Small fabrication shops that weld racks, frames and trailers in batches can't find enough welders. We sell shop machinery to them from a catalogue. We want to add a floor-mounted six-axis welding robot arm that arrives with its wire feeder, wire spool and torch on board. Two people must be able to set it up with an ordinary shop hoist. It will run two shifts a day among spatter, grinding dust and the odd splash.

It bolts to our existing plinths with four M16 bolts on a 290 mm square. Our tools fit a flange with six M6 threads on a 45 mm circle and a 3 mm dowel. The arm runs from our present cabinet, which has six 220 V servo drives. It also takes a 350 A welding source, shielding gas at 4 bar, and 15 kg spools (270 mm) of 1.2 mm wire.

We have a general machine shop, sheet-metal and welding bays, a paint line and an assembly hall. Moulders, forges, foundries, gear cutters, rubber and electronics firms and the usual drive makers all supply us.

| Target | Value |
|---|---|
| Volume | 400 a year |
| Load on the flange, torch included | 6 kg, centred 100 mm ahead of the face and 100 mm off its axis |
| Reach, turning axis to flange face | 2 m |
| Turn about the vertical | at least 300° |
| Speed of turn, shoulder and elbow | at least 130°/s |
| Speed of forearm roll and wrist bend | at least 200°/s |
| Speed of flange roll | at least 320°/s |
| Repeatability | ±0.1 mm |
| Mass with feeder, full spool and torch | at most 250 kg |
| Width of the wrist, to enter frames | at most 200 mm |
| Sealing | arm IP54, feeder IP23 |
| Works cost without cabinet and welding source | €12,000 |

---

## What six kilograms at two metres ask of the shoulder

Links of 780 and 980 mm, with the shoulder 175 mm ahead of the turning axis and the forearm 100 mm above the elbow, put the wrist centre at 175 + 780 + √(980² + 100²) = 1940 mm. The flange is 109 mm further, at 2049 mm.

The worst holding load comes with everything stretched level. I estimate 27 kg for the lower arm, 26 for the elbow, 8 for the feeder, 13 for the forearm and 4 for the wrist. About the shoulder that gives 9.81 × (27×0.39 + 26×0.86 + 8×0.95 + 13×1.46 + 4×1.80 + 6×1.97) = 770 N m. This number decides where the welding gear goes.

## Where the spool, the current and the cables go

| Question | Chosen | Alternative | Why it loses |
|---|---|---|---|
| Spool | behind the turret | on the elbow | 19 kg × 9.81 × 0.78 m adds 145 N m; 915 exceeds the shoulder's 881 |
| Feeder | on the elbow | on the turret | the stiff torch cable would cross two more joints |
| Torch cable, Ø19 | outside the forearm | through it | it won't share the Ø21 guide with four Ø4 leads; a larger hollow reducer costs more |
| Turning motor | beside the axis, geared | on the axis | it blocks the Ø45 passage that eight lines need |
| Lower arm | on one side | a fork round the shoulder | its second leg would have to span a 215 mm motor |

The welding current stays outside the arm. A 70 mm² cable runs from a socket on the turret up the arm's outer face to the feeder. An 8 mm acetal sheet and bushes insulate the feeder, and a phenolic adapter insulates the torch.

## Six drives against their loads

| Axis | Needs, N m | Motor and total ratio | Gives, rated / peak |
|---|---|---|---|
| J1 turn | acceleration only | 2.4 kW, 121.6:1 | 750 / 2240 |
| J2 shoulder | 770 to 820 | 2.4 kW, 135:1 | 881 / 2644 |
| J3 elbow | 230 | 1 kW, 121:1 | 305 / 920 |
| J4 roll | 15 | 400 W, 80:1 | 39 / 98 |
| J5 bend | 15 | 200 W, 80:1 | 22 / 43 |
| J6 flange | 6 | 100 W, 50:1 | 11 / 33 |

Stretched out, the arm has about 125 kg m² about J1. The peak torque brings it to 148°/s (2.58 rad/s) in 125 × 2.58 / 2240 = 0.14 s.

J1 to J3 use bought cycloidal reducers, whose own angular-contact bearings carry the links. J1's spur pair, 26 to 86 teeth of module 2, comes before its reducer, so its backlash is divided by 36.75. The 0.2 mm of play at the mesh becomes 0.2 / 86 / 36.75 × 2049 = 0.13 mm at the flange.

J4 to J6 use strain wave units. J4's motor lies 94.5 mm above the forearm's line and drives by belt, which leaves the roll axis hollow for the wrist's leads. One crossed roller bearing, rated at 1250 N m, carries the forearm. At rest it sees about 140 N m.

The forearm tube is Ø90 outside and Ø76 inside. Even J3's whole 920 N m peak puts only 920,000 / 35,200 = 26 MPa on it. A full-speed blow on J3's stop, 25 kN at 110 mm, could bring 2750 N m: 78 MPa in the tube, but over the bearing's rating, so the share that reaches the bearing must be worked out, and J3's buffer softened if need be.

## A wrist that enters a frame

J5's 106 mm motor lies across the fork, whose cheeks are 116 mm over their faces, and a belt under one cover drives the bend. J6's motor sits in the tilting body, on the flange's axis. Keeping it back in the fork would take a second belt and a bevel pair. Its leads lie in a coil in the hollow trunnion, which opens and closes as the wrist bends. With covers and gaskets the width is 2 × (58 + 0.85 + 31) = 180 mm.

## Stops for a runaway axis

J1, J2 and J3 meet polyurethane buffers 1.5° past their ranges. At peak torque the buffers see 14, 20 and 8.4 kN. A full-speed J1 blow carries ½ × 125 × 2.58² = 416 J. It crushes the buffer and bends the stop's blade, and both are then renewed.

## What 400 a year allows

Sand patterns suit this volume and the cost aim. Pressure dies for large cored housings would not pay back, and welded boxes would need jigs and stress relief.

| Pieces | Material | Process | What it asks of the shape |
|---|---|---|---|
| Base | cast iron | sand cast, milled | one core, 1.5° draft, 3 mm on main machined faces |
| Turret, lower arm, elbow, fork, J3 and wrist covers | aluminium A356 | sand cast, milled | the same, though the covers need no core; chills or risers at heavy places |
| Forearm tube | aluminium A356 | sand cast, turned | round flanges |
| Centre gear, J1 pinion | 16MnCr5 | turned, hobbed, case-hardened | seats ground afterwards |
| J4 ring, J1 motor mount, trunnion, pulleys | 6061-T6 | turned; pulley teeth and the mount's square plate milled | mostly round forms |
| J4 hub, tool flange, J1 cable tube | C45 | turned | round forms |
| Wrist body, J6 cap | 6061-T6 | milled | pockets open to one side |
| J1 stop; dogs and J2 stops | S355; C45 | milled | flat seats |
| Buffers | TPU | milled from plate | flat blocks |
| Brackets, plates, feeder case | S235, DC01 | laser-cut, bent where needed | one thickness each |
| Gaskets | NBR | die cut | flat |

Iron goes only into the base, where weight costs no motor torque.

Bought parts include the motors with brakes and absolute encoders, reducers, belts, bearings, seals, connectors, wire drive, shock sensor and torch.

## Leads that survive the turning

The harness lies in a loop inside the base, so that J1's turn is spread over about 0.8 m of cable. It rises through the J1 tube, passes J2 and J3 in flexible conduit, and fans out in the elbow. The wrist's four leads plug in there and again at the wrist, so a wrist motor comes out with its own short leads. Power and encoder plugs differ in size, and J5's and J6's in code.

## Putting it together and getting back in

1. Join turret and J1 reducer, bolt them to the base, then add the cable tube and J1 motor.
2. Fit the J2 drive, its stops and the lower arm.
3. Build the elbow on a bench with its harness and J3 drive, then bolt it to the arm.
4. Fit the J4 drive, forearm and bench-built wrist.
5. Mate the plugs, latch the harness into the base connectors, and close the covers.
6. Add spool, feeder, welding cable and torch; zero J1 to J5 with pins and J6 with a gauge.

The J4 belt is tensioned by a screw in the open, and its motor leaves through the rear opening. Filler and drain plugs let new grease flush the three large reducers.

## Against the brief

| Target | Verdict |
|---|---|
| 400 a year | not shown: patterns, laser cutting and ordinary machining suit about 8 a week, but the shop's hours per arm must be summed |
| 6 kg load | J1 and J3 to J6 met; J2 to be tested, as 770 of its 881 N m is used when stretched level, and about 820 if the moving parts exceed the mass budget as the drawings do |
| 2 m reach | met, 2049 mm |
| 300° turn | met, 330° |
| Speeds | met: 148°/s for the turn and the elbow, 133 for the shoulder, 222 for forearm roll and wrist bend, and 360 for flange roll |
| ±0.1 mm | to be tested: J1's mesh alone can take 0.13 of the 0.2 mm band, so the other joints' play must be added up first, and that mesh closed if the sum is over |
| 250 kg | met: 199 kg budgeted, about 214 kg summed from the drawings |
| 200 mm wrist | met, 180 mm |
| IP54 and IP23 | to be tested; the window of the J3 cover's gasket bends in round the screw beside the lobe, as a straight edge would cut 1.1 mm into its hole and leave only the screw's head to seal there; 5 mm of rubber now lies all round the hole |
| Plinth, flange, gas, spool | met: four 17.5 mm holes on a 290 mm square; six M6 on a 45 mm circle with a 3 mm dowel; a 6 bar valve for 4 bar; a 300 mm guard bore round the 270 mm spool |
| Cabinet | to be tested: the six 220 V motors match its six drives in number and voltage, but J1 and J2 each draw up to 36 A, and the encoders must suit the drives, whose ratings and encoder protocol must be had before the motors are ordered |
| 350 A source | to be tested: the 70 mm² cable carries 355 A in free air, but its end lies inside the feeder's case; the heat there must be worked out, and a thicker cable fitted, with a larger socket, clamps and gland, if it runs too hot |
| Two shifts | to be tested, once the life of reducers, belts and flexing leads is worked out; the exposed welding lines need spatter-proof sleeves, which aren't in the model yet |
| Set up by two with a hoist | to be tested: an M12 eyebolt in the elbow, good for 340 kg, lifts about 200 kg with the spool off. With the lower arm upright and the forearm level, its centre of mass hangs about 167 mm ahead of the turning axis, barely inside the 350 mm foot, so the set-up instructions keep the hoist taut until all four M16 bolts are tight |
| €12,000 | not costed: quotes and shop costs are to be gathered before release; sand castings, one motor type for J1 and J2, one wrist cover for both sides and one small pulley used three times serve it |

Weak spots still open:

- If the moving masses come out 7 % heavy, J2 needs about 820 N m in the stretched pose, and the drawings do come out 7.5 % over budget. With a 121:1 reducer, like J3's, the motor could pass through that pose but not hold it continuously, as it would give only 790 N m. J2's reducer is therefore 135:1, which gives 790 × 135 / 121 = 881 N m at 148 × 121 / 135 = 133°/s. The peak load on J2's stops is then about 20 kN, well under the 50 kN they can bear in a blow. As 881 is only 7 % above 820, the moving parts must be weighed, and the ratio confirmed by the reducer's maker, before it is ordered.
- Folded fully down, the forearm would touch the turret before J3's buffer. Only a controller zone below −70° prevents it. An earlier stop would cut J3's ±85°, but must be fitted unless the cabinet's controller proves able to hold that zone.
- Above 130° of upward bend, another zone keeps the torch off the forearm; without it, J5's range must end there.
- The wire conduit's slack hangs in a free bow behind the turret and to its right, and swings round with it, so fixtures and fences must stand clear of its whole sweep, whose radius is still to be worked out for the installation drawing.

design.py (build123d, millimetres) builds the pieces and their assembly, and ends with product, the parts list, where each made piece names the folder of its shop programs. Its other words: bodies: what moves as one, the first standing still; joins: how the copies of a body hold; joints: a tree, each at 0 in the pose drawn; holds_by: the pair that keeps a setting, or hand, or load; stops: copies that meet at the end of a range; couples: gears, screws, belts and cables; springs: their two ends; cables: drawn only; order: each copy with the way it comes from, and how far; show: about six seconds of the product at work; stands: false if it is held, hung or bolted down; mounted: what a wall, door or bench holds; yearly: how many are made in a year; spec: the ratings, loads, sizes and flows of such a product; drives: what moves each axis; tools: tool points with their payload; unit: two parts of one bought reducer or screw; tolerances: datums, sizes and fits that matter, by piece. Part 1 of 6:

FILE: design.py
"""Six-axis arc welding robot, 6 kg payload, with wire feeder, spool holder and torch."""
import math
from bisect import bisect
from collections import namedtuple
from functools import cache
from itertools import accumulate

from build123d import *


# ---- Axes. The robot faces -x; the motors are on its left (-y), the lower arm on its right.
SHOULDER_OFFSET, SHOULDER_HEIGHT = 175, 502
ARM_LENGTH, ELBOW_OFFSET, FOREARM_LENGTH, WRIST_LENGTH = 780, 100, 980, 109
LEAN, ELBOW_BEND, WRIST_BEND = 42.5, -45.5, -40
SHOULDER = (-SHOULDER_OFFSET, SHOULDER_HEIGHT)
WORLD = Location()
ARM = Pos(-SHOULDER_OFFSET, 0, SHOULDER_HEIGHT) * Rot(0, LEAN, 0)
ELBOW = ARM * Pos(0, 0, ARM_LENGTH) * Rot(0, ELBOW_BEND, 0)
FOREARM = ELBOW * Pos(0, 0, ELBOW_OFFSET)
FORK = FOREARM * Pos(-FOREARM_LENGTH, 0, 0)
WRIST = FORK * Rot(0, WRIST_BEND, 0)

# ---- Shop sizes
DRAFT = 1.5  # of the sand patterns, degrees
STOCK = 3  # on cast faces that are machined
LEAD = 0.5  # lead-in chamfer of seats and spigots
PLAY = 0.04  # off the diameter of a spigot
SNUG, SLIP = 0.01, 0.02  # on a bearing's shaft, which is pressed in (k5), and on the seat of its outer ring, which floats (H7)
OVERRUN = 1.5  # J1, J2 and J3 meet their buffers so many degrees past their ranges
J1_RANGE, J2_RANGE, J3_RANGE = 165, (-135, 70), 85
GASKET, SQUEEZED = 1, 0.85
PITCH = {3: 0.5, 4: 0.7, 5: 0.8, 6: 1, 8: 1.25, 10: 1.5, 12: 1.75}
CLEARANCE = {3: 3.4, 4: 4.5, 5: 5.5, 6: 6.6, 8: 9, 10: 11, 12: 13.5}
COUNTERBORE = {3: 6, 4: 8, 5: 10, 6: 11, 8: 15, 10: 18, 12: 20}
CAP_HEAD = {3: (5.5, 2.5), 4: (7, 3), 5: (8.5, 4), 6: (10, 5), 8: (13, 6), 10: (16, 8), 12: (18, 10)}  # ISO 4762: head, key
BUTTON_HEAD = {3: (5.7, 1.65, 2), 4: (7.6, 2.2, 2.5), 5: (9.5, 2.75, 3), 6: (10.5, 3.3, 4)}  # ISO 7380: head, height, key


# ==== Modelling helpers. A place is s along an axis and (u, v) across it: X (y, z), Y (x, z), Z (x, y).
def point(axis, s, u=0, v=0):
    return Vector(*{"X": (s, u, v), "Y": (u, s, v), "Z": (u, v, s)}[axis[-1]])


def sign(face):
    return -1 if face[0] == "-" else 1


def normal(face):
    return point(face, sign(face))


def across(axis, p):
    return tuple(round(c, 4) for name, c in zip("XYZ", p) if name != axis[-1])


def facing(face, s, u=0, v=0, x=None):
    """The place of a piece whose own z looks the way of face."""
    return Plane(point(face, s, u, v), x_dir=normal(x) if x else point(face, 0, 1), z_dir=normal(face)).location


def each(places, piece):
    return [place * piece for place in places]


def seen(place, face, spots):
    """Where the hole pattern of a placed unit falls on the piece that carries it."""
    return [across(face, (place * Pos(u, v)).position) for u, v in spots]


def traced(place, face, outline):
    """The same for its outline."""
    circles = [(*spot, c[2]) for spot, c in zip(seen(place, face, [c[:2] for c in outline]), outline)]
    return circles[::-1 if face in ("+Y", "-X", "-Z") else 1]


def polar(r, angle, at=(0, 0)):
    return (at[0] + r * math.cos(math.radians(angle)), at[1] + r * math.sin(math.radians(angle)))


def ring(count, circle_d, start=0, at=(0, 0)):
    return [polar(circle_d / 2, start + k * 360 / count, at) for k in range(count)]


def grid(us, vs):
    return [(u, v) for u in us for v in vs]


# An outline is a list of circles (u, v, r), anticlockwise, joined by their tangents; r < 0 is a hollow corner, r = 0 a sharp one.
def disc(d, at=(0, 0)):
    return [(*at, d / 2)]


def oblong(u0, u1, v0, v1, r=0):
    return [(u0 + r, v0 + r, r), (u1 - r, v0 + r, r), (u1 - r, v1 - r, r), (u0 + r, v1 - r, r)]


def rounded(corners):
    """The outline of a polygon whose corners (u, v) or (u, v, r) are rounded."""
    if sum(a[0] * b[1] - b[0] * a[1] for a, b in zip(corners, corners[1:] + corners[:1])) < 0:
        corners = corners[::-1]
    outline = []
    for before, here, after in zip(corners[-1:] + corners[:-1], corners, corners[1:] + corners[:1]):
        p, r = Vector(*here[:2]), here[2] if len(here) > 2 else 0
        a, b = (Vector(*before[:2]) - p).normalized(), (Vector(*after[:2]) - p).normalized()
        centre = p + (a + b).normalized() * (r / math.sin(math.radians(a.get_angle(b)) / 2)) if r else p
        outline.append((centre.X, centre.Y, math.copysign(r, b.cross(a).Z)))
    return outline


def mirrored(half):
    """A polygon from its half at u > 0."""
    return rounded(half + [(-c[0], *c[1:]) for c in half[::-1]])


def grown(outline, by):
    return [(u, v, r + by) for u, v, r in outline]


def shifted(outline, by):
    return [(u + by[0], v + by[1], r) for u, v, r in outline]


def arcs(outline):
    """Each corner of an outline as (u, v, r, first angle, sweep)."""
    if len(outline) == 1:
        return [(*outline[0], 0, 360)]
    normals = [math.degrees(math.atan2(b[1] - a[1], b[0] - a[0]) - math.acos((a[2] - b[2]) / math.dist(a[:2], b[:2]))) for a, b in zip(outline, outline[1:] + outline[:1])]
    return [(*c, come, (go - come) % 360 - 360 * (c[2] < 0)) for c, come, go in zip(outline, normals[-1:] + normals[:-1], normals)]


def sketch(axis, s, outline):
    if len(outline) == 1:
        return Face(Wire.make_circle(outline[0][2], Plane(point(axis, s, *outline[0][:2]), x_dir=point(axis, 0, 1), z_dir=point(axis, 1))))
    corners = [[point(axis, s, *polar(r, first + k * sweep / 2, (u, v))) for k in range(3)] for u, v, r, first, sweep in arcs(outline)]
    edges = []
    for here, after in zip(corners, corners[1:] + corners[:1]):
        if (here[0] - here[2]).length > 1e-6:
            edges.append(Edge.make_three_point_arc(*here))
        if (here[2] - after[0]).length > 1e-6:
            edges.append(Edge.make_line(here[2], after[0]))
    return Face(Wire(edges))


def pad(axis, a, b, outline, mode=Mode.ADD):
    return extrude(sketch(axis, a, outline), abs(b - a), dir=point(axis, 1 if b > a else -1), mode=mode)


def pocket(axis, a, b, outline):
    return pad(axis, a, b, outline, Mode.SUBTRACT)


def tapered(axis, outline, levels, edge=0, mode=Mode.ADD):
    """The outline drawn through levels (s, inset); edge rounds the last one."""
    solid = loft([sketch(axis, s, grown(outline, -inset)) for s, inset in levels], ruled=True, mode=Mode.PRIVATE).solid()
    if edge:
        solid = solid.fillet(edge, solid.faces().sort_by(Axis((0, 0, 0), point(axis, levels[-1][0] - levels[0][0])))[-1].edges())
    if mode != Mode.PRIVATE:
        add(solid, mode=mode)
    return solid


def drafted(axis, a, b, outline, edge=0, parting=None, mode=Mode.ADD):
    """A cast feature that narrows from a to b, or both ways from the parting."""
    slope = math.tan(math.radians(DRAFT))
    if parting is None:
        return tapered(axis, outline, [(a, 0), (b, abs(b - a) * slope)], edge, mode)
    solid = drafted(axis, parting, a, outline, edge, mode=Mode.PRIVATE).fuse(drafted(axis, parting, b, outline, edge, mode=Mode.PRIVATE))
    if mode != Mode.PRIVATE:
        add(solid, mode=mode)
    return solid


def broken(profile):
    """A turned profile (diameter, s) with the chamfers (diameter, s, size) worked in."""
    points = []
    for before, here, after in zip(profile[-1:] + profile[:-1], profile, profile[1:] + profile[:1]):
        for other in (before, after) if len(here) > 2 else (None,):
            k = here[2] / math.hypot((other[0] - here[0]) / 2, other[1] - here[1]) if other else 0
            points.append(tuple(h + k * (o - h) for h, o in zip(here[:2], other or here)))
    return points


def turned(axis, profile, at=(0, 0), mode=Mode.ADD):
    section = Face(Wire.make_polygon([point(axis, s, at[0] + d / 2, at[1]) for d, s in broken(profile)]))
    return revolve(section, Axis(point(axis, 0, *at), point(axis, 1)), mode=mode)


def sleeve(inner, outer, a, b):
    return [(inner, a), (outer, a), (outer, b), (inner, b)]


def folded(path, t, r):
    """The section of a sheet, t thick, that lies to the left of a path and is bent with inside radius r."""
    ways = [(Vector(*b) - Vector(*a)).normalized() for a, b in zip(path, path[1:])]
    near, far = [], []
    for p, come, go in zip(path, ways[:1] + ways, ways + ways[-1:]):
        left = Vector(-(come + go).Y, (come + go).X) * (t / (1 + come.dot(go)))
        turn = come.cross(go).Z
        near.append((*p, (r + t * (turn > 0)) * (abs(turn) > 1e-6)))
        far.append((p[0] + left.X, p[1] + left.Y, (r + t * (turn < 0)) * (abs(turn) > 1e-6)))
    return rounded(near + far[::-1])


# Machined features. face is the way that the machined face looks; s, top and floor are measured along that axis.
Seat = namedtuple("Seat", "name face top floor outline lead", defaults=(0,))  # a faced area, pocket or bore; lead chamfers its mouth at top
Holes = namedtuple("Holes", "name face s spots d depth thread head sink reamed through", defaults=(0, 0, 0, 0, False, False))


def drilled(name, face, s, spots, d, depth):
    return Holes(name, face, s, spots, d, depth, through=True)


def cleared(name, face, s, spots, m, depth, sink=0):
    """Clearance holes for screws, counterbored by sink."""
    return Holes(name, face, s, spots, CLEARANCE[m], depth, head=COUNTERBORE[m] * (sink > 0), sink=sink, through=True)


def tapped(name, face, s, spots, m, depth, through=False, spare=3):
    """Tapped holes; a blind one is drilled spare pitches deeper."""
    return Holes(name, face, s, spots, round(m - PITCH[m], 1), depth + spare * PITCH[m] * (not through), thread=m, sink=depth, through=through)


def reamed(name, face, s, spots, d, depth):
    """Dowel holes; the drill goes 1 deeper than the reamer."""
    return Holes(name, face, s, spots, round(d - 0.2, 1), depth + 1, head=d, sink=depth, reamed=True)


def feature_solids(f):
    down = -sign(f.face)
    if isinstance(f, Seat):
        levels = [(f.top, -f.lead), (f.top + down * f.lead, 0), (f.floor, 0)]
        return [tapered(f.face, f.outline, levels, mode=Mode.PRIVATE) if f.lead else pad(f.face, f.top, f.floor, f.outline, Mode.PRIVATE)]
    mouth = f.thread or f.head
    steps = [(mouth, 0), (mouth, f.sink)] + [(f.d, f.sink), (f.d, f.depth)] * (f.depth > f.sink) if mouth else [(f.d, 0), (f.d, f.depth)]
    hole = turned(f.face, [(d, f.s + down * deep) for d, deep in [(0, 0), *steps, (0, f.depth)]], mode=Mode.PRIVATE)
    return [hole.moved(Location(point(f.face, 0, *spot))) for spot in f.spots]


def machine(features):
    for f in features:
        if isinstance(f, Seat):
            add(feature_solids(f), mode=Mode.SUBTRACT)
    for face in dict.fromkeys(f.face for f in features if isinstance(f, Holes)):
        add([hole for f in features if isinstance(f, Holes) and f.face == face for hole in feature_solids(f)], mode=Mode.SUBTRACT)


def threads_of(features, male=False):
    return [{"male": male, "d": f.thread, "pitch": PITCH[f.thread], "from": list(point(f.face, f.s, *spot)), "to": list(point(f.face, f.s - sign(f.face) * f.sink, *spot))}
            for f in features if isinstance(f, Holes) and f.thread for spot in f.spots]


def plate(thickness, outline, holes=(), window=None):
    """A flat piece on z = 0, with round holes [(spots, d)] and a window."""
    with BuildPart() as part:
        pad("Z", 0, thickness, outline)
        if window:
            pocket("Z", 0, thickness, window)
        machine([drilled("hole", "+Z", thickness, spots, d, thickness) for spots, d in holes])
    return part.part


def lathe_part(axis, profile, features=()):
    with BuildPart() as part:
        turned(axis, profile)
        machine(features)
    return part.part


def flowing(rows, wall=0, hubs=True):
    """A smooth link along z through rows (z, half width in x, y0, y1), drafted both ways from x = 0. With hubs, both ends close as barrels about y."""
    rows = [(z, half - wall, y0 + wall, y1 - wall) for z, half, y0, y1 in rows]
    if hubs:
        barrel = lambda row, way: [(row[0] + way * row[1] * math.cos(math.radians(a)), row[1] * math.sin(math.radians(a)), *row[2:]) for a in (2, 12, 25, 40, 55, 72)]
        rows = barrel(rows[0], -1) + rows + barrel(rows[-1], 1)[::-1]
    steps = [math.hypot(b[0] - a[0], b[1] - a[1]) for a, b in zip(rows, rows[1:])]
    rates = [[(v - u) / h for u, v in zip(a, b)] for a, b, h in zip(rows, rows[1:], steps)]
    slopes = [rates[0], *([2 * p * q / (p + q) if p * q > 0 else 0 for p, q in zip(a, b)] for a, b in zip(rates, rates[1:])), rates[-1]]
    marks, count, sections = [0, *accumulate(steps)], 44 if hubs else 20, []
    for i in range(count):
        s = marks[-1] * i / (count - 1)
        k = min(bisect(marks, s) - 1, len(steps) - 1)
        t, h = (s - marks[k]) / steps[k], steps[k]
        z, half, y0, y1 = [(1 + 2 * t) * (1 - t) ** 2 * a + t * (1 - t) ** 2 * h * p + t * t * (3 - 2 * t) * b + t * t * (t - 1) * h * q for a, b, p, q in zip(rows[k], rows[k + 1], slopes[k], slopes[k + 1])]
        lean, r = half * math.tan(math.radians(DRAFT)), min(15 - wall / 2, half * 0.6)
        side = [(half, y0 + lean, r), (half, y1 - lean, r)]
        sections.append(sketch("Z", z, rounded([(0, y0), *side, (0, y1), *[(-x, y, r) for x, y, r in side[::-1]]])))
    return loft(sections, mode=Mode.PRIVATE, clean=False)


# ==== Standard parts
def make_cap_screw(m, length):
    head, key = CAP_HEAD[m]
    with BuildPart() as part:
        turned("Z", [(0, -length), (m, -length, min(0.12 * m, 0.6)), (m, 0), (head, 0), (head, m, 0.1 * m), (0, m)])
        pocket("Z", 0.45 * m, m, [(*p, 0) for p in ring(6, key / math.cos(math.pi / 6))])
    return part.part


def make_button_screw(m, length):
    head, high, key = BUTTON_HEAD[m]
    with BuildPart() as part:
        turned("Z", [(0, -length), (m, -length, min(0.12 * m, 0.6)), (m, 0), (head, 0), (head, 0.15 * high), (0.9 * head, 0.4 * high), (0.68 * head, 0.76 * high), (0.42 * head, high), (0, high)])
        pocket("Z", 0.4 * high, high, [(*p, 0) for p in ring(6, key / math.cos(math.pi / 6))])
    return part.part


def make_set_screw(m, length):
    with BuildPart() as part:
        turned("Z", [(0, -length), (m, -length, 0.12 * m), (m, 0), (0, 0)])
        pocket("Z", -m / 2, 0, [(*p, 0) for p in ring(6, m / 2 / math.cos(math.pi / 6))])
    return part.part


def make_dowel(d, length):
    return lathe_part("Z", [(0, 0), (d, 0, 0.1 * d), (d, length, 0.1 * d), (0, length)])


DIAMOND_LAND, SHANK_OVER = 1, 0.01  # the shank is ground to m6 like a dowel, for an H7 hole


def make_diamond_pin(d, length):
    """Its round shank, under z = 0, is pressed in. The head bears on two lands and is relieved along x, toward the joint's spigot or dowel, so that it only clocks the joint"""
    half = length / 2
    with BuildPart() as part:
        turned("Z", [(0, 0), (d - SLIP, 0), (d - SLIP, half, 0.1 * d), (0, half)])
        pad("Z", 0, half, mirrored([(DIAMOND_LAND / 2, -d / 2), (d / 3, 0), (DIAMOND_LAND / 2, d / 2)]), Mode.INTERSECT)
        turned("Z", [(0, -half), (d + SHANK_OVER, -half, 0.1 * d), (d + SHANK_OVER, 0), (0, 0)])
    return part.part


def make_nut(m, flats, high):
    return plate(high, [(*p, 0) for p in ring(6, flats / math.cos(math.pi / 6))], [([(0, 0)], m)])


CLINCH_SHANK = 5.4  # of an M4 self-clinching nut


def make_clinch_nut():
    return lathe_part("Z", [(4, -0.9), (CLINCH_SHANK, -0.9), (CLINCH_SHANK, 0), (7.9, 0), (7.9, 2), (4, 2)])


CORD, GROOVE_DEPTH, GROOVE_WIDTH = 2, 1.6, 2.8  # O-rings lie in face grooves, squeezed 20 %


def make_o_ring(bore):
    with BuildPart() as part:
        Torus((bore + CORD) / 2, CORD / 2)
    return part.part


def groove(bore, s, way, width=GROOVE_WIDTH):
    turned("Z", sleeve(bore + CORD - width, bore + CORD + width, s, s + way * GROOVE_DEPTH), mode=Mode.SUBTRACT)


Ring = namedtuple("Ring", "bore outside width")
CENTRE_BEARING, PINION_BEARING, TRUNNION_BEARING = Ring(65, 85, 10), Ring(45, 58, 7), Ring(50, 65, 7)  # 6813, 6809 and 6810
TUBE_SEAL, HUB_SEAL = Ring(55, 72, 8), Ring(95, 120, 12)  # DIN 3760 lip seals
HUB_BEARING, HUB_RACE, HUB_SINK = Ring(55, 120, 15), 85, 5.4
HUB_INNER_SPOTS, HUB_OUTER_SPOTS = ring(8, 65), ring(8, 105, 7.5)


def raceway(b, play=0):
    """The inner ring's outside, with the groove in which the balls hold the two rings together."""
    race = b.bore + 0.3 * (b.outside - b.bore) + play
    return [(race, 0.3 * b.width + play), (race - 2, 0.5 * b.width), (race, 0.7 * b.width - play)]


def make_inner_ring(b):
    race = raceway(b)
    return lathe_part("Z", [(b.bore, 0, 0.3), (race[0][0], 0), *race, (race[0][0], b.width), (b.bore, b.width, 0.3)])


def make_outer_ring(b):
    """With its balls and seals"""
    race, seal = raceway(b, 0.05), b.outside - 0.3 * (b.outside - b.bore)
    return lathe_part("Z", [(race[0][0], 0.3), (seal, 0.3), (seal, 0), (b.outside, 0, 0.3), (b.outside, b.width, 0.3), (seal, b.width), (seal, b.width - 0.3), (race[0][0], b.width - 0.3), *race[::-1]])


def make_hub_inner_ring():
    b = HUB_BEARING
    return lathe_part("Z", [(b.bore, 0, LEAD), (HUB_RACE, 0), (HUB_RACE, b.width), (b.bore, b.width, LEAD)], [cleared("screws", "+Z", b.width, HUB_INNER_SPOTS, 5, b.width)])


def make_hub_outer_ring():
    """With its rollers and seals"""
    b, race, seal = HUB_BEARING, HUB_RACE + 0.05, HUB_RACE + 7
    return lathe_part("Z", [(race, 0.3), (seal, 0.3), (seal, 0), (b.outside, 0, LEAD), (b.outside, b.width, LEAD), (seal, b.width), (seal, b.width - 0.3), (race, b.width - 0.3)],
                      [cleared("screws", "+Z", b.width, HUB_OUTER_SPOTS, 5, b.width, HUB_SINK)])


def make_lip_seal(b, z=0):
    lip, skin = b.bore + 0.3 * (b.outside - b.bore), 0.25 * (b.outside - b.bore)
    return lathe_part("Z", [(b.bore, z + 0.3 * b.width), (lip, z + 0.2 * b.width), (lip, z + 0.7 * b.width), (b.outside - skin, z + 0.7 * b.width), (b.outside - skin, z), (b.outside, z), (b.outside, z + b.width), (b.bore + 0.5, z + b.width), (b.bore, z + 0.6 * b.width)])


PLUG_THREAD, PLUG_LENGTH = 10, 8


def make_grease_plug():
    with BuildPart() as part:
        turned("Z", [(0, -PLUG_LENGTH), (PLUG_THREAD, -PLUG_LENGTH, 0.6), (PLUG_THREAD, 0), (14, 0), (14, 3, 0.5), (0, 3)])
        pocket("Z", -2, 3, [(*p, 0) for p in ring(6, 5.8)])
    return part.part


# Panel fittings are clamped in their wall by a lock nut; z = 0 is the wall's outer face. The mouth takes a plug, hose or cable
Fitting = namedtuple("Fitting", "d pitch length bore mouth high")
WELD_CABLE = 17  # H01N2-D of 70 mm2: 355 A without a break, in free air
CONTROL_FITTING, WIRE_FITTING, GAS_FITTING, GLAND = Fitting(22, 1, 18, 0, 14, 5), Fitting(14, 1, 12, 2, 8, 12), Fitting(14, 1, 20, 4, 8, 12), Fitting(25, 1.5, 9, WELD_CABLE, WELD_CABLE, 20)
CURRENT_FITTING, FITTING_KEY = Fitting(30, 1.5, 24, 0, 13, 8), (4, 2)  # EN 60974-12, size 50-70; its key takes the twist that locks the plug
MOUTH_DEPTH, LOCK_NUT = 7, 4


def make_panel_fitting(f):
    with BuildPart() as part:
        turned("Z", [(0, -f.length), (f.d, -f.length, LEAD), (f.d, 0), (f.d + 7, 0), (f.d + 7, 3), (f.d, 3), (f.d, f.high, 1), (0, f.high)])
        pocket("Z", f.high - MOUTH_DEPTH, f.high, disc(f.mouth))
        if f.bore:
            pocket("Z", -f.length, f.high, disc(f.bore))
        if f is CURRENT_FITTING:
            pad("Z", -4, 0, oblong(f.d / 2 - 1, f.d / 2 + FITTING_KEY[1], -FITTING_KEY[0] / 2, FITTING_KEY[0] / 2, 0.5))
    return part.part


def make_lock_nut(f):
    return make_nut(f.d, f.d + 6, LOCK_NUT)


def panel_hole(f):
    return f.d + 0.3


def keyed_hole(f):
    r, side, top = panel_hole(f) / 2, FITTING_KEY[0] / 2 + 0.15, panel_hole(f) / 2 + FITTING_KEY[1]
    root = math.sqrt((r + 0.52) ** 2 - (side + 0.5) ** 2)
    return [(0, 0, r), (root, -side - 0.5, -0.5), (top - 0.5, 0.5 - side, 0.5), (top - 0.5, side - 0.5, 0.5), (root, side + 0.5, -0.5)]


# The latching plugs of the wrist's leads; z = 0 is the mouth of the socket, and the latch looks toward +x. Power and encoder plugs differ in size,
# and those of J5 and J6 in the side of their bevel and code groove, so that each enters its own socket only
Coded = namedtuple("Coded", "name size code")
POWER_SIZE, ENCODER_SIZE, PLUG_NOSE, PLUG_BODY = (9, 12), (8, 14), 7, 11
J5_POWER, J5_ENCODER, J6_ENCODER, J6_POWER = CODED = [Coded("J5 power", POWER_SIZE, 1), Coded("J5 encoder", ENCODER_SIZE, 1), Coded("J6 encoder", ENCODER_SIZE, -1), Coded("J6 power", POWER_SIZE, -1)]
SOCKET_WALL, SOCKET_PROUD, SOCKET_LENGTH, SOCKET_PANEL = 1.5, 5, 18, 3


def plug_outline(c, more=0, r=1):
    w, h = (side / 2 + more for side in c.size)
    return oblong(-w, w, -h, h, r)


def plug_nose(c):
    w, h = (side / 2 - 1 for side in c.size)
    with BuildPart(mode=Mode.PRIVATE) as nose:
        pad("Z", -PLUG_NOSE, 0, rounded([(x, c.code * y) for x, y in ((-w, -h), (w, -h), (w, h - 2), (w - 2, h), (-w, h))]))
        pocket("Z", -PLUG_NOSE, 0, oblong(-w, 1.5 - w, *sorted((c.code, 3 * c.code))))
        pad("Y", -2, 2, rounded([(0, -4), (w + 0.5, -4), (w, 0.5 - PLUG_NOSE), (0, 0.5 - PLUG_NOSE)]))  # barb
    return nose.part


def make_latching_plug(c):
    w = c.size[0] / 2
    with BuildPart() as part:
        pad("Z", 0, PLUG_BODY, plug_outline(c))
        pad("Y", -2, 2, rounded([(w, 2), (w + 2, PLUG_BODY - 3), (w + 2, PLUG_BODY), (w, PLUG_BODY)]))  # the latch's thumb piece
        add(plug_nose(c))
    return part.part


def make_panel_socket(c):
    """It is pushed through its panel from the lead's side, until its barbs spring out."""
    back, h = -SOCKET_PROUD - SOCKET_PANEL, c.size[1] / 2 + SOCKET_WALL
    with BuildPart() as part:
        pad("Z", -SOCKET_LENGTH, 0, plug_outline(c, SOCKET_WALL))
        pad("Z", back - SOCKET_WALL, back, plug_outline(c, 2 * SOCKET_WALL))
        pad("X", -2, 2, mirrored([(h + 0.7, -SOCKET_PROUD), (h, -1)]))
        add(plug_nose(c), mode=Mode.SUBTRACT)
    return part.part


# ==== Servo motors: flange face on z = 0, shaft toward +z, leads toward +x. Each has a shaft seal, a spring-applied 24 V brake and a multi-turn absolute encoder
Motor = namedtuple("Motor", "name frame pilot step circle screw flange shaft out key end stator brake length cap leads grams")
BIG_MOTOR = Motor("AC servo motor 130 frame 2.4 kW 7.7 N m 3000 rpm 220 V with 24 V brake and 23-bit absolute encoder", 130, 110, 5, 145, 8, 13, 22, 55, 6, 6, 150, 177, 215, 100, (126, 191), 10500)
J3_MOTOR = Motor("AC servo motor 80 frame 1 kW 3.18 N m 3000 rpm 220 V with 24 V brake and 23-bit absolute encoder", 80, 70, 3, 90, 6, 8, 19, 35, 6, 5, 108, 145, 168, 72, (126, 156), 3900)
J4_MOTOR = Motor("AC servo motor 60 frame 400 W 1.27 N m 3000 rpm 220 V with 24 V brake and 23-bit absolute encoder", 60, 50, 3, 70, 4, 7, 14, 28, 5, 4, 82, 113, 135, 54, (), 1700)
J5_MOTOR = Motor("AC servo motor 60 frame 200 W 0.64 N m 3000 rpm 220 V with 24 V brake and 23-bit absolute encoder", 60, 50, 3, 70, 4, 7, 14, 28, 5, 4, 56, 86, 106, 54, (38, 66), 1250)
J6_MOTOR = Motor("AC servo motor 40 frame 100 W 0.32 N m 3000 rpm 220 V with tapped flange, 24 V brake and 23-bit absolute encoder", 40, 30, 2.5, 46, 3, 6, 8, 25, 3, 3, 58, 82, 100, 36, (40, 52), 650)
KEY_ABOVE = {3: 1.2, 5: 2, 6: 2.5}  # DIN 6885 keys stand so far above the shaft, and their ways are 0.3 deeper
SOCKET_BASE, SOCKET_TOP, OUTLET = 16, 34, 3
# The motors of J1 to J4 have round metal sockets, of another size for power than for the encoder: J3's on its side, J4's on its rear cap. The wrist's motors have short leads
Round = namedtuple("Round", "spigot d length")
POWER_PLUG, ENCODER_PLUG, J3_POWER_PLUG, J4_POWER_PLUG, J4_ENCODER_PLUG = Round(28, 34, 16), Round(16, 21, 12), Round(23, 28, 16), Round(17, 21, 14), Round(12, 15, 12)
SOCKET_DEPTH, J3_SOCKET_TOP, J4_SOCKET_SPOTS = 8, 52, [(0, -14), (0, 14)]
J4_SOCKET_TOP = J4_MOTOR.length + SOCKET_DEPTH


def motor_spots(m):
    return ring(4, m.circle, 45)


def motor_holes(m):
    return [tapped("flange", "+Z", 0, motor_spots(m), m.screw, m.flange, True) if m is J6_MOTOR else cleared("flange", "+Z", 0, motor_spots(m), m.screw, m.flange)]


def shaft_end(m):
    return [tapped("shaft end", "+Z", m.out, [(0, 0)], m.end, 3 * m.end)]


def keyway(d, key, spare=0.3):
    return oblong(0, d / 2 + KEY_ABOVE[key] + spare, -key / 2, key / 2)


def motor_body(m, a, b):
    pad("Z", a, b, oblong(-m.frame / 2, m.frame / 2, -m.frame / 2, m.frame / 2, m.frame / 13))
    for k in range(4):  # the corners are fluted for the screws
        pocket("Z", a, b, [(*polar(m.circle / 2, 45 + 90 * k), 1.1 * m.screw), (*polar(m.circle, 45 + 90 * k), m.circle / 2.6)])


def motor_socket(axis, root, top, plug, at):
    floor = top - math.copysign(SOCKET_DEPTH, top)
    turned(axis, [(0, root), (plug.spigot + 5, root), (plug.spigot + 5, top), (plug.spigot, top, LEAD), (plug.spigot, floor), (0, floor)], at)


def make_motor_housing(m):
    half = m.frame / 2
    with BuildPart() as part:
        motor_body(m, -m.stator, -m.flange)
        pad("Z", -m.flange, 0, oblong(-half, half, -half, half, m.frame / 8))
        turned("Z", [(0, 0), (m.pilot - PLAY, 0), (m.pilot - PLAY, m.step, LEAD), (0, m.step)])
        pocket("Z", -m.stator + 6, -m.flange - 2, disc(0.86 * m.frame))
        pocket("Z", -m.stator, m.step, disc(m.shaft + 4.05))
        if m in (BIG_MOTOR, J3_MOTOR):
            groove(m.pilot + 2, 0, -1)
        if m is BIG_MOTOR:
            for u, v in grid((-half, half), (-35, -27, 27, 35)):  # ribs of the extruded frame; the socket's side is plain in its middle
                pocket("Z", -m.stator, -m.flange, disc(5, (v, u)))
                if u < 0 or abs(v) > 30:
                    pocket("Z", -m.stator, -m.flange, disc(5, (u, v)))
            pad("X", half - 2, half + SOCKET_BASE, oblong(-27, 27, -m.leads[0] - 23, -m.leads[0] + 23, 6))
            turned("X", sleeve(28, 34, half + SOCKET_BASE, half + SOCKET_TOP), (0, -m.leads[0]))
        for s in m.leads:
            if s < m.stator and m is not BIG_MOTOR:
                pad("X", half - 1, half + OUTLET, disc(m.frame / 5, (0, -s)))
        machine(motor_holes(m))
    return part.part


def make_motor_stator(m):
    a, b, gap, back = -m.stator + 8, -m.flange - 4, 0.5 * m.frame, 0.86 * m.frame
    ends = m.frame / 9
    return lathe_part("Z", [(gap + 4, a), (back - 6, a), (back - 6, a + ends), (back, a + ends), (back, b - ends), (back - 6, b - ends), (back - 6, b), (gap + 4, b), (gap + 4, b - ends), (gap, b - ends), (gap, a + ends), (gap + 4, a + ends)])


def make_motor_rotor(m):
    journal, magnets, a, b = m.shaft + 4, 0.5 * m.frame - 1, -m.stator + 6.05, -m.flange - 2.05
    with BuildPart() as part:
        turned("Z", [(0, -m.brake - 8), (0.5 * m.cap, -m.brake - 8), (0.5 * m.cap, -m.brake - 6), (m.shaft, -m.brake - 6), (m.shaft, -m.stator - 6), (0.7 * m.frame, -m.stator - 6), (0.7 * m.frame, -m.stator - 2),  # code disc, brake disc
                     (journal, -m.stator - 2), (journal, a), (magnets, a), (magnets, b), (journal, b), (journal, m.step + 1), (m.shaft, m.step + 1), (m.shaft, m.out, LEAD), (0, m.out)])
        pad("Z", m.step + 5, m.out - m.key, keyway(m.shaft, m.key, 0))
        machine(shaft_end(m))
    return part.part


def make_motor_brake(m):
    with BuildPart() as part:
        motor_body(m, -m.brake, -m.stator)
        pocket("Z", -m.stator - 6.3, -m.stator, disc(0.7 * m.frame + 2))
        pocket("Z", -m.brake, -m.stator, disc(m.shaft + 2))
        if m is BIG_MOTOR:
            for spot in ring(4, m.frame, 62):  # heads of the tie screws
                turned("Z", [(0, -m.brake), (10, -m.brake), (10, -m.brake - 8, 1), (5, -m.brake - 8), (5, -m.brake - 4), (0, -m.brake - 4)], spot)
        if m is J3_MOTOR:
            motor_socket("X", m.frame / 2 - 1, J3_SOCKET_TOP, J3_POWER_PLUG, (0, -m.leads[0]))
        if m is J5_MOTOR:
            pad("X", m.frame / 2 - 1, m.frame / 2 + OUTLET, disc(m.frame / 5, (0, -m.leads[1])))
    return part.part


def make_motor_encoder(m):
    with BuildPart() as part:
        turned("Z", [(0, -m.length), (m.cap, -m.length, m.cap / 40), (m.cap, -m.brake), (0.7 * m.cap, -m.brake), (0.7 * m.cap, -m.brake - 10), (0, -m.brake - 10)])
        if m is BIG_MOTOR:
            turned("X", [(0, 40), (22, 40), (22, 62), (16, 62), (16, 54), (0, 54)], (0, -m.leads[1]))
            for spot in ring(4, m.cap + 2, 22):
                pad("Z", -m.brake - 10, -m.brake, disc(13, spot))
        if m is J3_MOTOR:
            motor_socket("X", 0.4 * m.cap, J3_SOCKET_TOP, ENCODER_PLUG, (0, -m.leads[1]))
        if m is J4_MOTOR:
            for plug, spot in zip((J4_POWER_PLUG, J4_ENCODER_PLUG), J4_SOCKET_SPOTS):
                motor_socket("Z", 1 - m.length, -J4_SOCKET_TOP, plug, spot)
    return part.part


def make_motor_plug(plug):
    """A keyed round plug; z = 0 is the mouth of its socket."""
    spigot, d, length = plug
    return lathe_part("Z", [(0, -7), (spigot, -7, LEAD), (spigot, 0), (d, 0), (d, length / 2, 1), (0.6 * d, length / 2), (0.5 * d, length), (0, length)])


# ==== Two-stage cycloidal reducers: the case seats on z = 0, the output looks toward +z. Teeth and pins are left undrawn
Cycloid = namedtuple("Cycloid", "name d flange circle count screw sink pilot out_d out out_circle out_screw centre sun crank ratio grams")
J1_UNIT = Cycloid("hollow cycloidal reducer size 100C 36.75:1 980 N m", 250, 46, 226, 16, 8, 11, 199, 167, 57, 136, 10, 58, 72, 62, 36.75, 19500)
J2_UNIT = Cycloid("cycloidal reducer size 110E 135:1 1078 N m", 244, 24, 224, 12, 10, 0, 182, 150, 58, 120, 10, 24, 18, 45, 135, 17400)
J3_UNIT = Cycloid("cycloidal reducer size 40E 121:1 412 N m", 190, 24, 175, 16, 8, 0, 160, 128, 54, 100, 8, 24, 18, 38, 121, 9300)
UNIT_PILOT, DISC_LEVELS, PLANET_LEVELS, CARRIER_FRONT, THROW, OUTPUT_RECESS = 14, ((3, 10.5), (11.5, 19)), (21, 29), 31, 1.3, 6
GREASE_WAYS = {J1_UNIT: (0, -49), J2_UNIT: (-30, 0), J3_UNIT: (-26, 0)}  # through the output, to the drain: new grease enters at the motor's side and flushes the unit
CENTRE_SHOULDER, CENTRE_RELIEF = 69, 79  # each touches one ring only


def case_spots(c):
    return ring(c.count, c.circle)


def output_spots(c):
    return ring(12, c.out_circle, 15)


def output_dowel(c):
    return [(c.out_circle / 2, 0)]


def carrier_holes(c):
    return [tapped("output", "+Z", c.out, output_spots(c), c.out_screw, 2 * c.out_screw - 2, spare=1), reamed("dowel", "+Z", c.out, output_dowel(c), 6, 9)]


def post_spots(c):
    return ring(3, c.out_d - 24, 60)


def make_cycloid_case(c):
    nose, seat, pins = max(c.out - 8, c.flange) - (c is J1_UNIT) * 2, c.pilot - 12, c.pilot - 18
    with BuildPart() as part:
        turned("Z", [(seat, -UNIT_PILOT), (c.pilot - PLAY, -UNIT_PILOT, 1), (c.pilot - PLAY, 0), (c.d, 0, LEAD), (c.d, c.flange, LEAD), (c.pilot, c.flange), (c.pilot, nose), (seat, nose),
                     (seat, CARRIER_FRONT), (pins, CARRIER_FRONT), (pins, 2), (seat, 2)])
        groove(c.pilot + 1, 0, 1)
        machine([Holes("case", "+Z", c.flange, case_spots(c), CLEARANCE[c.screw], c.flange, head=14 * (c.sink > 0), sink=c.sink)])
    return part.part


def make_cycloid_carrier(c):
    with BuildPart() as part:
        turned("Z", [(c.centre, CARRIER_FRONT), (c.out_d, CARRIER_FRONT), (c.out_d, c.out, 1), (c.centre, c.out)])
        turned("Z", sleeve(max(c.sun + 2, 42), c.out_d, -UNIT_PILOT + 2, 2))
        for spot in post_spots(c):
            pad("Z", 2, CARRIER_FRONT, disc(20, spot))
        machine([drilled("crank seats", "+Z", 2, ring(3, 2 * c.crank), 16, UNIT_PILOT), drilled("grease way", "+Z", c.out, [GREASE_WAYS[c]], 6, c.out - CARRIER_FRONT), *carrier_holes(c)])
        if c is J1_UNIT:  # seat of the input's bearing
            pocket("Z", CARRIER_FRONT, CARRIER_FRONT + CENTRE_BEARING.width, disc(CENTRE_BEARING.outside))
            pocket("Z", CARRIER_FRONT, CARRIER_FRONT + CENTRE_BEARING.width + 1, disc(CENTRE_RELIEF))
        groove(c.out_circle - 24, c.out, -1)
    return part.part


def make_cycloid_bearing(c):
    """One of the pair of angular-contact main bearings."""
    return lathe_part("Z", [(c.out_d + 0.05, 0), (c.pilot - 12, 0), (c.pilot - 12, 9), (c.out_d + 0.05, 9)])


def make_cycloid_seal(c):
    return make_lip_seal(Ring(c.out_d, c.pilot - 12, 5), CARRIER_FRONT + 9.5)


def make_cycloid_disc(c):
    return plate(DISC_LEVELS[0][1] - DISC_LEVELS[0][0], disc(c.pilot - 22), [([(0, 0)], max(c.sun + 2, 42) + 4), (ring(3, 2 * c.crank), 22), (post_spots(c), 24)])


def make_cycloid_crank(c):
    with BuildPart() as part:
        pad("Z", -UNIT_PILOT + 2, CARRIER_FRONT, disc(16))
        for (a, b), way in zip(DISC_LEVELS, (1, -1)):
            pad("Z", a, b, disc(22, (way * THROW, 0)))
        pad("Z", *PLANET_LEVELS, disc(2 * c.crank - c.sun - 0.4))
    return part.part


def make_input_gear(c, m, motor_face):
    """The reducer's input gear, keyed to the motor's shaft; motor_face is that motor's flange, measured from the case's seat."""
    mouth, floor = motor_face + m.step + 2, motor_face + m.out
    with BuildPart() as part:
        turned("Z", [(m.shaft, mouth, LEAD), (m.shaft + 14, mouth), (m.shaft + 14, floor + 6), (c.sun, floor + 10), (c.sun, PLANET_LEVELS[1] + 1), (CLEARANCE[m.end], PLANET_LEVELS[1] + 1), (CLEARANCE[m.end], floor), (m.shaft, floor)])
        pocket("Z", mouth, floor, keyway(m.shaft, m.key))
    return part.part


# ==== Strain wave units: the case seats on z = 0, the output looks toward +z. Those of J5 and J6 have their own crossed roller bearing and lip seal
Wave = namedtuple("Wave", "name d flange barrel back front circle screw out_d out out_circle out_screw cup hollow ratio grams")
J4_UNIT = Wave("strain wave reducer size 25 50:1 39 N m with sealed hollow input shaft on two ball bearings, without output bearing", 110, (-25, 0), 94, -30, 0, 102, 4, 77, 13, 65, 5, 62, 29, 50, 1500)
J5_UNIT = Wave("strain wave reducer size 17 80:1 22 N m with input shaft", 80, (-13, 0), 70, -13, 0, 74, 3, 60, 17, 54, 3, 43, 0, 80, 680)
J6_UNIT = Wave("strain wave reducer size 17 50:1 16 N m", 80, (0, 6), 67, -12, 12, 74, 3, 60, 17, 54, 3, 43, 0, 50, 620)
FLANGE_SPOTS = [polar(27, 18 * k) for k in (1, 4, 5, 6, 8, 9, 11, 14, 15, 16, 18, 19)]  # twelve of twenty places
FLANGE_PILOT = 45
# J4's input shaft stands on a 6808 in the case and a 6807 in the output, 35 apart, each behind a lip seal. They take the belt's pull off the wave generator: 360 N and 160 N at the peak
J4_REAR_BEARING, J4_FRONT_BEARING, J4_BOSS_D = Ring(40, 52, 7), Ring(35, 47, 7), 62
J4_REAR_AT, J4_FRONT_AT, J4_SEAL_STEP = J4_UNIT.back - J4_REAR_BEARING.width, -2, 8
J4_INPUT_END, J4_INPUT_D, J4_INPUT_SPOTS = -51, J4_REAR_BEARING.bore, ring(6, 34.5)


def wave_spots(w):
    return ring(12, w.circle, 15)


def wave_output_spots(w):
    return FLANGE_SPOTS if w is J6_UNIT else HUB_INNER_SPOTS if w is J4_UNIT else ring(12, w.out_circle, 15)


def wave_output_holes(w):
    return [tapped("output", "+Z", w.out, wave_output_spots(w), w.out_screw, 2 * w.out_screw + 1 + (w is J4_UNIT), spare=0)]


def wave_levels(w):
    """Where the crossed roller bearing begins, the flexspline's floor, and the two faces of the wave generator."""
    roller = w.front - 9 if w is not J5_UNIT else -8
    floor = w.out - 8 if w is not J4_UNIT else J4_FRONT_AT
    return (roller, floor, *((0.5, 7.5) if w is J5_UNIT else (w.back + 5, w.back + 13)))


def wave_neck(w):
    return J4_INPUT_D + 8 if w is J4_UNIT else 30 if w is J5_UNIT else 20


def circlip(b, z):
    """It holds a bearing's outer ring, and is one with its bore"""
    turned("Z", sleeve(b.outside - 3, b.outside + 1, z, z + 1))


def make_wave_case(w):
    roller, _, a, _ = wave_levels(w)
    race = w.out_d + (4 if w is J6_UNIT else 7)
    with BuildPart() as part:
        turned("Z", [(0, w.flange[0]), (w.d - PLAY, w.flange[0], LEAD), (w.d - PLAY, w.flange[1], LEAD), (0, w.flange[1])])
        turned("Z", [(0, w.back), (w.barrel - PLAY, w.back, LEAD), (w.barrel - PLAY, w.front), (0, w.front)])
        pocket("Z", roller, w.front, disc(race))
        pocket("Z", w.back + 4, w.front, disc(w.cup + 1.2))  # the rigid ring
        if w is J5_UNIT:
            pad("Z", w.back + 4, 0, disc(wave_neck(w) + 6))
        if w is J4_UNIT:
            turned("Z", sleeve(J4_REAR_BEARING.outside, J4_BOSS_D, J4_REAR_AT - J4_SEAL_STEP - 1, w.back))
            circlip(J4_REAR_BEARING, J4_REAR_AT - 1)
        pocket("Z", w.back, w.front, disc(wave_neck(w) + 0.05))
        machine([cleared("case", "+Z", w.flange[1], wave_spots(w), w.screw, w.flange[1] - w.flange[0])])
    return part.part


def make_wave_bearing(w):
    roller = wave_levels(w)[0]
    return lathe_part("Z", sleeve(w.out_d + 0.01, w.out_d + (4 if w is J6_UNIT else 7), roller, w.front - 3))


def make_wave_seal(w):
    return make_lip_seal(Ring(w.out_d - PLAY, w.out_d + (4 if w is J6_UNIT else 7), 3), w.front - 3)


def make_flexspline(w):
    """The output flange with its thin cup."""
    roller, floor, a, _ = wave_levels(w)
    outside, mouth = w.out_d - PLAY, min(a, roller + 0.05)
    with BuildPart() as part:
        turned("Z", [(0, roller + 0.05), (outside, roller + 0.05), (outside, w.out, LEAD), (0, w.out)])
        pad("Z", mouth, floor, disc(w.cup + 1))
        pocket("Z", mouth, floor, disc(w.cup))
        if w is J4_UNIT:  # its pilot enters the hub's bearing
            turned("Z", [(0, w.out), (HUB_BEARING.bore - SLIP, w.out), (HUB_BEARING.bore - SLIP, w.out + 5, LEAD), (0, w.out + 5)])
            pocket("Z", floor, w.out + 5, disc(J4_FRONT_BEARING.outside))
            circlip(J4_FRONT_BEARING, J4_FRONT_AT + J4_FRONT_BEARING.width)
        if w is J6_UNIT:
            turned("Z", [(0, w.out), (FLANGE_PILOT - PLAY, w.out), (FLANGE_PILOT - PLAY, w.out + 5, LEAD), (0, w.out + 5)])
            pocket("Z", floor, w.out + 5, disc(9))
        machine(wave_output_holes(w))
    return part.part


def wave_input_holes(w):
    if w is J4_UNIT:
        return [tapped("pulley", "-Z", J4_INPUT_END, J4_INPUT_SPOTS, 3, 11)]
    return [tapped("shaft end", "-Z", -J5_MOTOR.out, [(0, 0)], J5_MOTOR.end, 12)] if w is J5_UNIT else []


def make_wave_generator(w):
    _, _, a, b = wave_levels(w)
    with BuildPart() as part:
        pad("Z", a, b, disc(w.cup - 0.1))
        if w is J4_UNIT:
            front, end = J4_FRONT_BEARING.bore, J4_FRONT_AT + 2 * J4_SEAL_STEP
            turned("Z", [(0, J4_INPUT_END), (J4_INPUT_D, J4_INPUT_END, LEAD), (J4_INPUT_D, w.back), (J4_INPUT_D + 3, w.back), (J4_INPUT_D + 3, a), (front + 3, a), (front + 3, J4_FRONT_AT), (front, J4_FRONT_AT), (front, end, LEAD), (0, end)])
            pocket("Z", J4_INPUT_END, end, disc(w.hollow))
        elif w is J5_UNIT:  # its shaft ends as the motor's does, so that both take one pulley
            m = J5_MOTOR
            turned("Z", [(0, -m.out), (m.shaft, -m.out, LEAD), (m.shaft, -m.step - 1), (wave_neck(w), -m.step - 1), (wave_neck(w), a), (0, a)])
            pad("Z", -m.out + m.key, -m.step - 5, keyway(m.shaft, m.key, 0))
        else:
            m, end = J6_MOTOR, J6_MOTOR_FACE + J6_MOTOR.out - J6_SEAT
            pad("Z", w.back - 1, end + 3, disc(wave_neck(w)))
            pocket("Z", w.back - 1, end, disc(m.shaft))
            pocket("Z", w.back - 1, end, keyway(m.shaft, m.key))
            pocket("Z", end, end + 3, disc(CLEARANCE[m.end]))
        machine(wave_input_holes(w))
    return part.part


# ==== Base
FOOT, FOOT_CORNER, ANCHOR_PITCH, ANCHOR_HOLE, ANCHOR_PAD = 350, 20, 290, 17.5, 50
FOOT_UNDER, FOOT_TOP, PAD_TOP, BASE_PARTING, SOLE = 4, 20, 28, 14, 72
CONE_FOOT_D, CONE_TOP_D, CONE_TOP, BASE_TOP, BASE_WALL = 306, 264, 150, 208, 9
BOX_END, BOX_HALF, BOX_TOP = 230, 105, 168
TYPE_PAD_HALF, TYPE_PAD_FACE, TYPE_PAD_TOP = 78, 163, 149  # the pad for the type plate
TYPE_PAD_WALL = 11  # it is cored out from inside
J1_SEAT = 257
J1_OUTPUT, BASE_CEILING, BASE_MOUTH = J1_SEAT - J1_UNIT.out, 178, 230
J1_PLACE = facing("-Z", J1_SEAT)
ANCHORS = grid((-ANCHOR_PITCH / 2, ANCHOR_PITCH / 2), (-ANCHOR_PITCH / 2, ANCHOR_PITCH / 2))
BOTTOM_COVER_D, BOTTOM_COVER_T, BOTTOM_SEAT, BOTTOM_SPOTS = 262, 1.5, 5, ring(6, 247)
REAR_PLATE, REAR_WINDOW, REAR_PLATE_T = oblong(-100, 100, 18, 164, 6), oblong(-84, 84, 32, 150, 10), 5
REAR_SPOTS = grid((-92, 92), (26, 91, 156))
SIDE_FACE, SIDE_COVER, SIDE_WINDOW, SIDE_COVER_T = -106, oblong(122, 227, 31, 146, 5), oblong(136, 213, 44, 133, 8), 3
SIDE_SPOTS = grid((129, 216), (38, 139))
J1_STOP_FROM, J1_STOP_TO, J1_STOP_SEAT, J1_STOP_ROOF, J1_STOP_SPOT = 150, 224, 152, 126, (210, 0)
J1_STOP_FOOT = rounded([(J1_STOP_FROM, -66, 9), (180, -66, 9), (J1_STOP_TO, -22, 9), (J1_STOP_TO, 22, 9), (180, 66, 9), (J1_STOP_FROM, 66, 9)])  # it lies in a pocket of the box's roof
J1_FOOT_SPOTS = grid((165,), (-51, 51))
POST_FROM, POST_TO, POST_EYE, COLLAR_BORE = 116, 126, (-25, 78), 48  # a grommet in this post holds the harness's fixed end
J1_DRAIN_WAY, J1_DRAIN, J1_DRAIN_FACE = seen(J1_PLACE, "Z", [GREASE_WAYS[J1_UNIT]])[0], (0, 189), 138
TUBE_D, TUBE_BORE, TUBE_TOP, TUBE_FLANGE_D, TUBE_FLANGE, TUBE_SPOTS = 55, 45, 324, 84, 6, ring(4, 72, 45)


def type_pad(wall=0):
    return oblong(wall - TYPE_PAD_HALF, TYPE_PAD_HALF - wall, 60, TYPE_PAD_FACE - wall, 8)

@cache
def base_skin():
    half, under = FOOT / 2, FOOT_UNDER - 2
    with BuildPart() as part:
        drafted("Z", under, FOOT_TOP, oblong(-half, half, -half, half, FOOT_CORNER), parting=BASE_PARTING)
        turned("Z", [(0, FOOT_TOP - 1), (CONE_FOOT_D, FOOT_TOP - 1), (CONE_TOP_D + 2, CONE_TOP), (CONE_TOP_D - 1, BASE_TOP + STOCK), (0, BASE_TOP + STOCK)])
        fillet(part.edges().filter_by(GeomType.CIRCLE).filter_by(lambda e: abs(e.radius - CONE_FOOT_D / 2) < 1), 10)
        for su, sv in grid((-1, 1), (-1, 1)):
            corner = lambda size: rounded([(su * (half - 0.4 - a), sv * (half - 0.4 - b), r) for a, b, r in ((0, 0, FOOT_CORNER), (size, 0, 8), (size, size, 8), (0, size, 8))])
            drafted("Z", FOOT_TOP, PAD_TOP + 2, corner(ANCHOR_PAD))
            drafted("Z", under, -STOCK, corner(SOLE))
        drafted("Z", BASE_PARTING, BOX_TOP, oblong(40, BOX_END + 2 * STOCK, -BOX_HALF - 2, BOX_HALF + 2, 8), edge=3)
        fillet(part.edges(Select.NEW).filter_by(lambda e: e.center().Z > FOOT_TOP + 0.5 and e.center().X < CONE_FOOT_D / 2 + 8), 6)  # the box blends into the cone
        pad("Y", -BOX_HALF + 5, SIDE_FACE - 2, grown(SIDE_COVER, 1))
        drafted("Z", FOOT_TOP - 1, TYPE_PAD_TOP, type_pad(), edge=3)
        for side in (-1, 1):
            drafted("Z", BOX_TOP - 1, BASE_TOP, rounded([(223, side * 30, 6), (223, side * 89, 6), (178, side * 89, 6), (178, side * 75, 6)]), edge=2)
        drafted("Z", TYPE_PAD_TOP - 1, J1_DRAIN[1] + 14, oblong(-14, 14, 120, J1_DRAIN_FACE + STOCK + 1, 4), edge=2)  # boss of the grease drain
    return part.part


@cache
def base_room():
    floor, wall = FOOT_TOP - 4, 2 * BASE_WALL
    with BuildPart() as part:
        turned("Z", [(0, -30), (BASE_MOUTH, -30), (BASE_MOUTH, floor), (CONE_FOOT_D - wall, floor, 4), (CONE_TOP_D - wall, CONE_TOP), (CONE_TOP_D - wall - 2, BASE_CEILING + 14, 4), (190, BASE_CEILING + 14), (164, BASE_CEILING - STOCK), (0, BASE_CEILING - STOCK)])
        pad("Z", BASE_CEILING - 10, BASE_TOP + 30, disc(TUBE_D - 8))
        pad("X", 60, BOX_END - 14, oblong(-BOX_HALF + 12, BOX_HALF - 12, BASE_PARTING + 9, BOX_TOP - 12, 8))
        pad("X", BOX_END - 20, BOX_END + 30, REAR_WINDOW)
        pad("Y", -80, SIDE_FACE - 20, SIDE_WINDOW)
        pocket("Y", -72, 72, rounded([(POST_TO - 2, J1_STOP_ROOF), (190, J1_STOP_ROOF), (222, J1_STOP_ROOF + 10), (222, BOX_TOP), (POST_TO - 2, BOX_TOP)]))  # the roof is thicker under the stop
        pocket("X", POST_FROM, POST_TO, oblong(POST_EYE[0] - 40, POST_EYE[0] + 40, BASE_PARTING, BOX_TOP))
        pad("X", POST_FROM, POST_TO, disc(COLLAR_BORE, POST_EYE))
        pocket("Y", 70, 130, oblong(-10, 10, BASE_CEILING + 2, BASE_TOP, 4))  # rib round the drain
        drafted("Z", FOOT_TOP + 2, TYPE_PAD_TOP - TYPE_PAD_WALL, type_pad(TYPE_PAD_WALL), edge=4)
    return part.part


def base_blank():
    return base_skin() - base_room()


TOOLING_HOLES = drilled("tooling", "+Z", FOOT_TOP, grid((-88, 88), (163,)), 9, FOOT_TOP - FOOT_UNDER + 2)  # the casting is bolted to the mill by them
BASE_WORK = [
    *[Seat("sole", "-Z", -STOCK - 1, 0, oblong(u - 46, u + 46, v - 46, v + 46)) for u, v in ANCHORS],
    Seat("bottom cover seat", "-Z", -STOCK, BOTTOM_SEAT, disc(BOTTOM_COVER_D + 4)),
    Seat("ceiling", "-Z", BASE_CEILING - STOCK - 1, BASE_CEILING, disc(172)),
    Seat("O-ring recess", "-Z", BASE_CEILING, BASE_CEILING + GROOVE_DEPTH, disc(TUBE_D + 2 * GROOVE_WIDTH)),
    tapped("bottom cover", "-Z", BOTTOM_SEAT, BOTTOM_SPOTS, 4, 7, spare=2),
    tapped("cable tube", "-Z", BASE_CEILING, TUBE_SPOTS, 5, 12),
    Seat("top", "+Z", BASE_TOP + STOCK + 1, BASE_TOP, disc(CONE_TOP_D + 16)),
    Seat("reducer seat", "+Z", BASE_TOP, J1_OUTPUT, disc(J1_UNIT.out_d + PLAY), LEAD),
    Seat("cable tube bore", "+Z", J1_OUTPUT, BASE_CEILING - 1, disc(TUBE_D)),
    Seat("stop seat", "+Z", BOX_TOP, J1_STOP_SEAT, grown(J1_STOP_FOOT, PLAY), LEAD),
    *[Seat("anchor pad", "+Z", PAD_TOP + 3, PAD_TOP, oblong(u - 32 if u < 0 else u - 23, u + 23 if u < 0 else u + 32, v - 32 if v < 0 else v - 23, v + 23 if v < 0 else v + 32, 10)) for u, v in ANCHORS],
    TOOLING_HOLES,
    drilled("anchor bolts", "-Z", 0, ANCHORS, ANCHOR_HOLE, PAD_TOP),
    cleared("reducer", "+Z", J1_OUTPUT, seen(J1_PLACE, "Z", output_spots(J1_UNIT)), J1_UNIT.out_screw, J1_OUTPUT - BASE_CEILING),
    reamed("reducer dowel", "+Z", J1_OUTPUT, seen(J1_PLACE, "Z", output_dowel(J1_UNIT)), 6, 8),
    tapped("stop", "+Z", J1_STOP_SEAT, [J1_STOP_SPOT], 10, J1_STOP_SEAT - J1_STOP_ROOF, True),
    tapped("stop's foot", "+Z", J1_STOP_SEAT, J1_FOOT_SPOTS, 12, J1_STOP_SEAT - J1_STOP_ROOF, True),
    Holes("grease way", "+Z", J1_OUTPUT, [J1_DRAIN_WAY], 6, J1_OUTPUT - J1_DRAIN[1]),
    Seat("drain face", "+Y", J1_DRAIN_FACE + STOCK + 1, J1_DRAIN_FACE, oblong(-26, 26, J1_DRAIN[1] - 14, J1_DRAIN[1] + 24, 9)),
    Holes("grease drain", "+Y", J1_DRAIN_FACE, [J1_DRAIN], 8.5, J1_DRAIN_FACE - J1_DRAIN_WAY[1] + 3, thread=PLUG_THREAD, sink=12),
    Seat("rear face", "+X", BOX_END + 12, BOX_END, oblong(-125, 125, 0, 185)),
    tapped("connector plate", "+X", BOX_END, REAR_SPOTS, 5, 10),
    Seat("side face", "-Y", SIDE_FACE - 3, SIDE_FACE, oblong(120, 250, 29, 148, 7)),
    tapped("battery cover", "-Y", SIDE_FACE, SIDE_SPOTS, 4, 8),
]


def make_base():
    with BuildPart() as part:
        add(base_blank())
        machine(BASE_WORK)
    return part.part


def make_bottom_cover():
    return plate(BOTTOM_COVER_T, disc(BOTTOM_COVER_D), [(BOTTOM_SPOTS, CLEARANCE[4])])


def make_bottom_gasket():
    return plate(GASKET, disc(BOTTOM_COVER_D), [(BOTTOM_SPOTS, CLEARANCE[4])], disc(BASE_MOUTH))
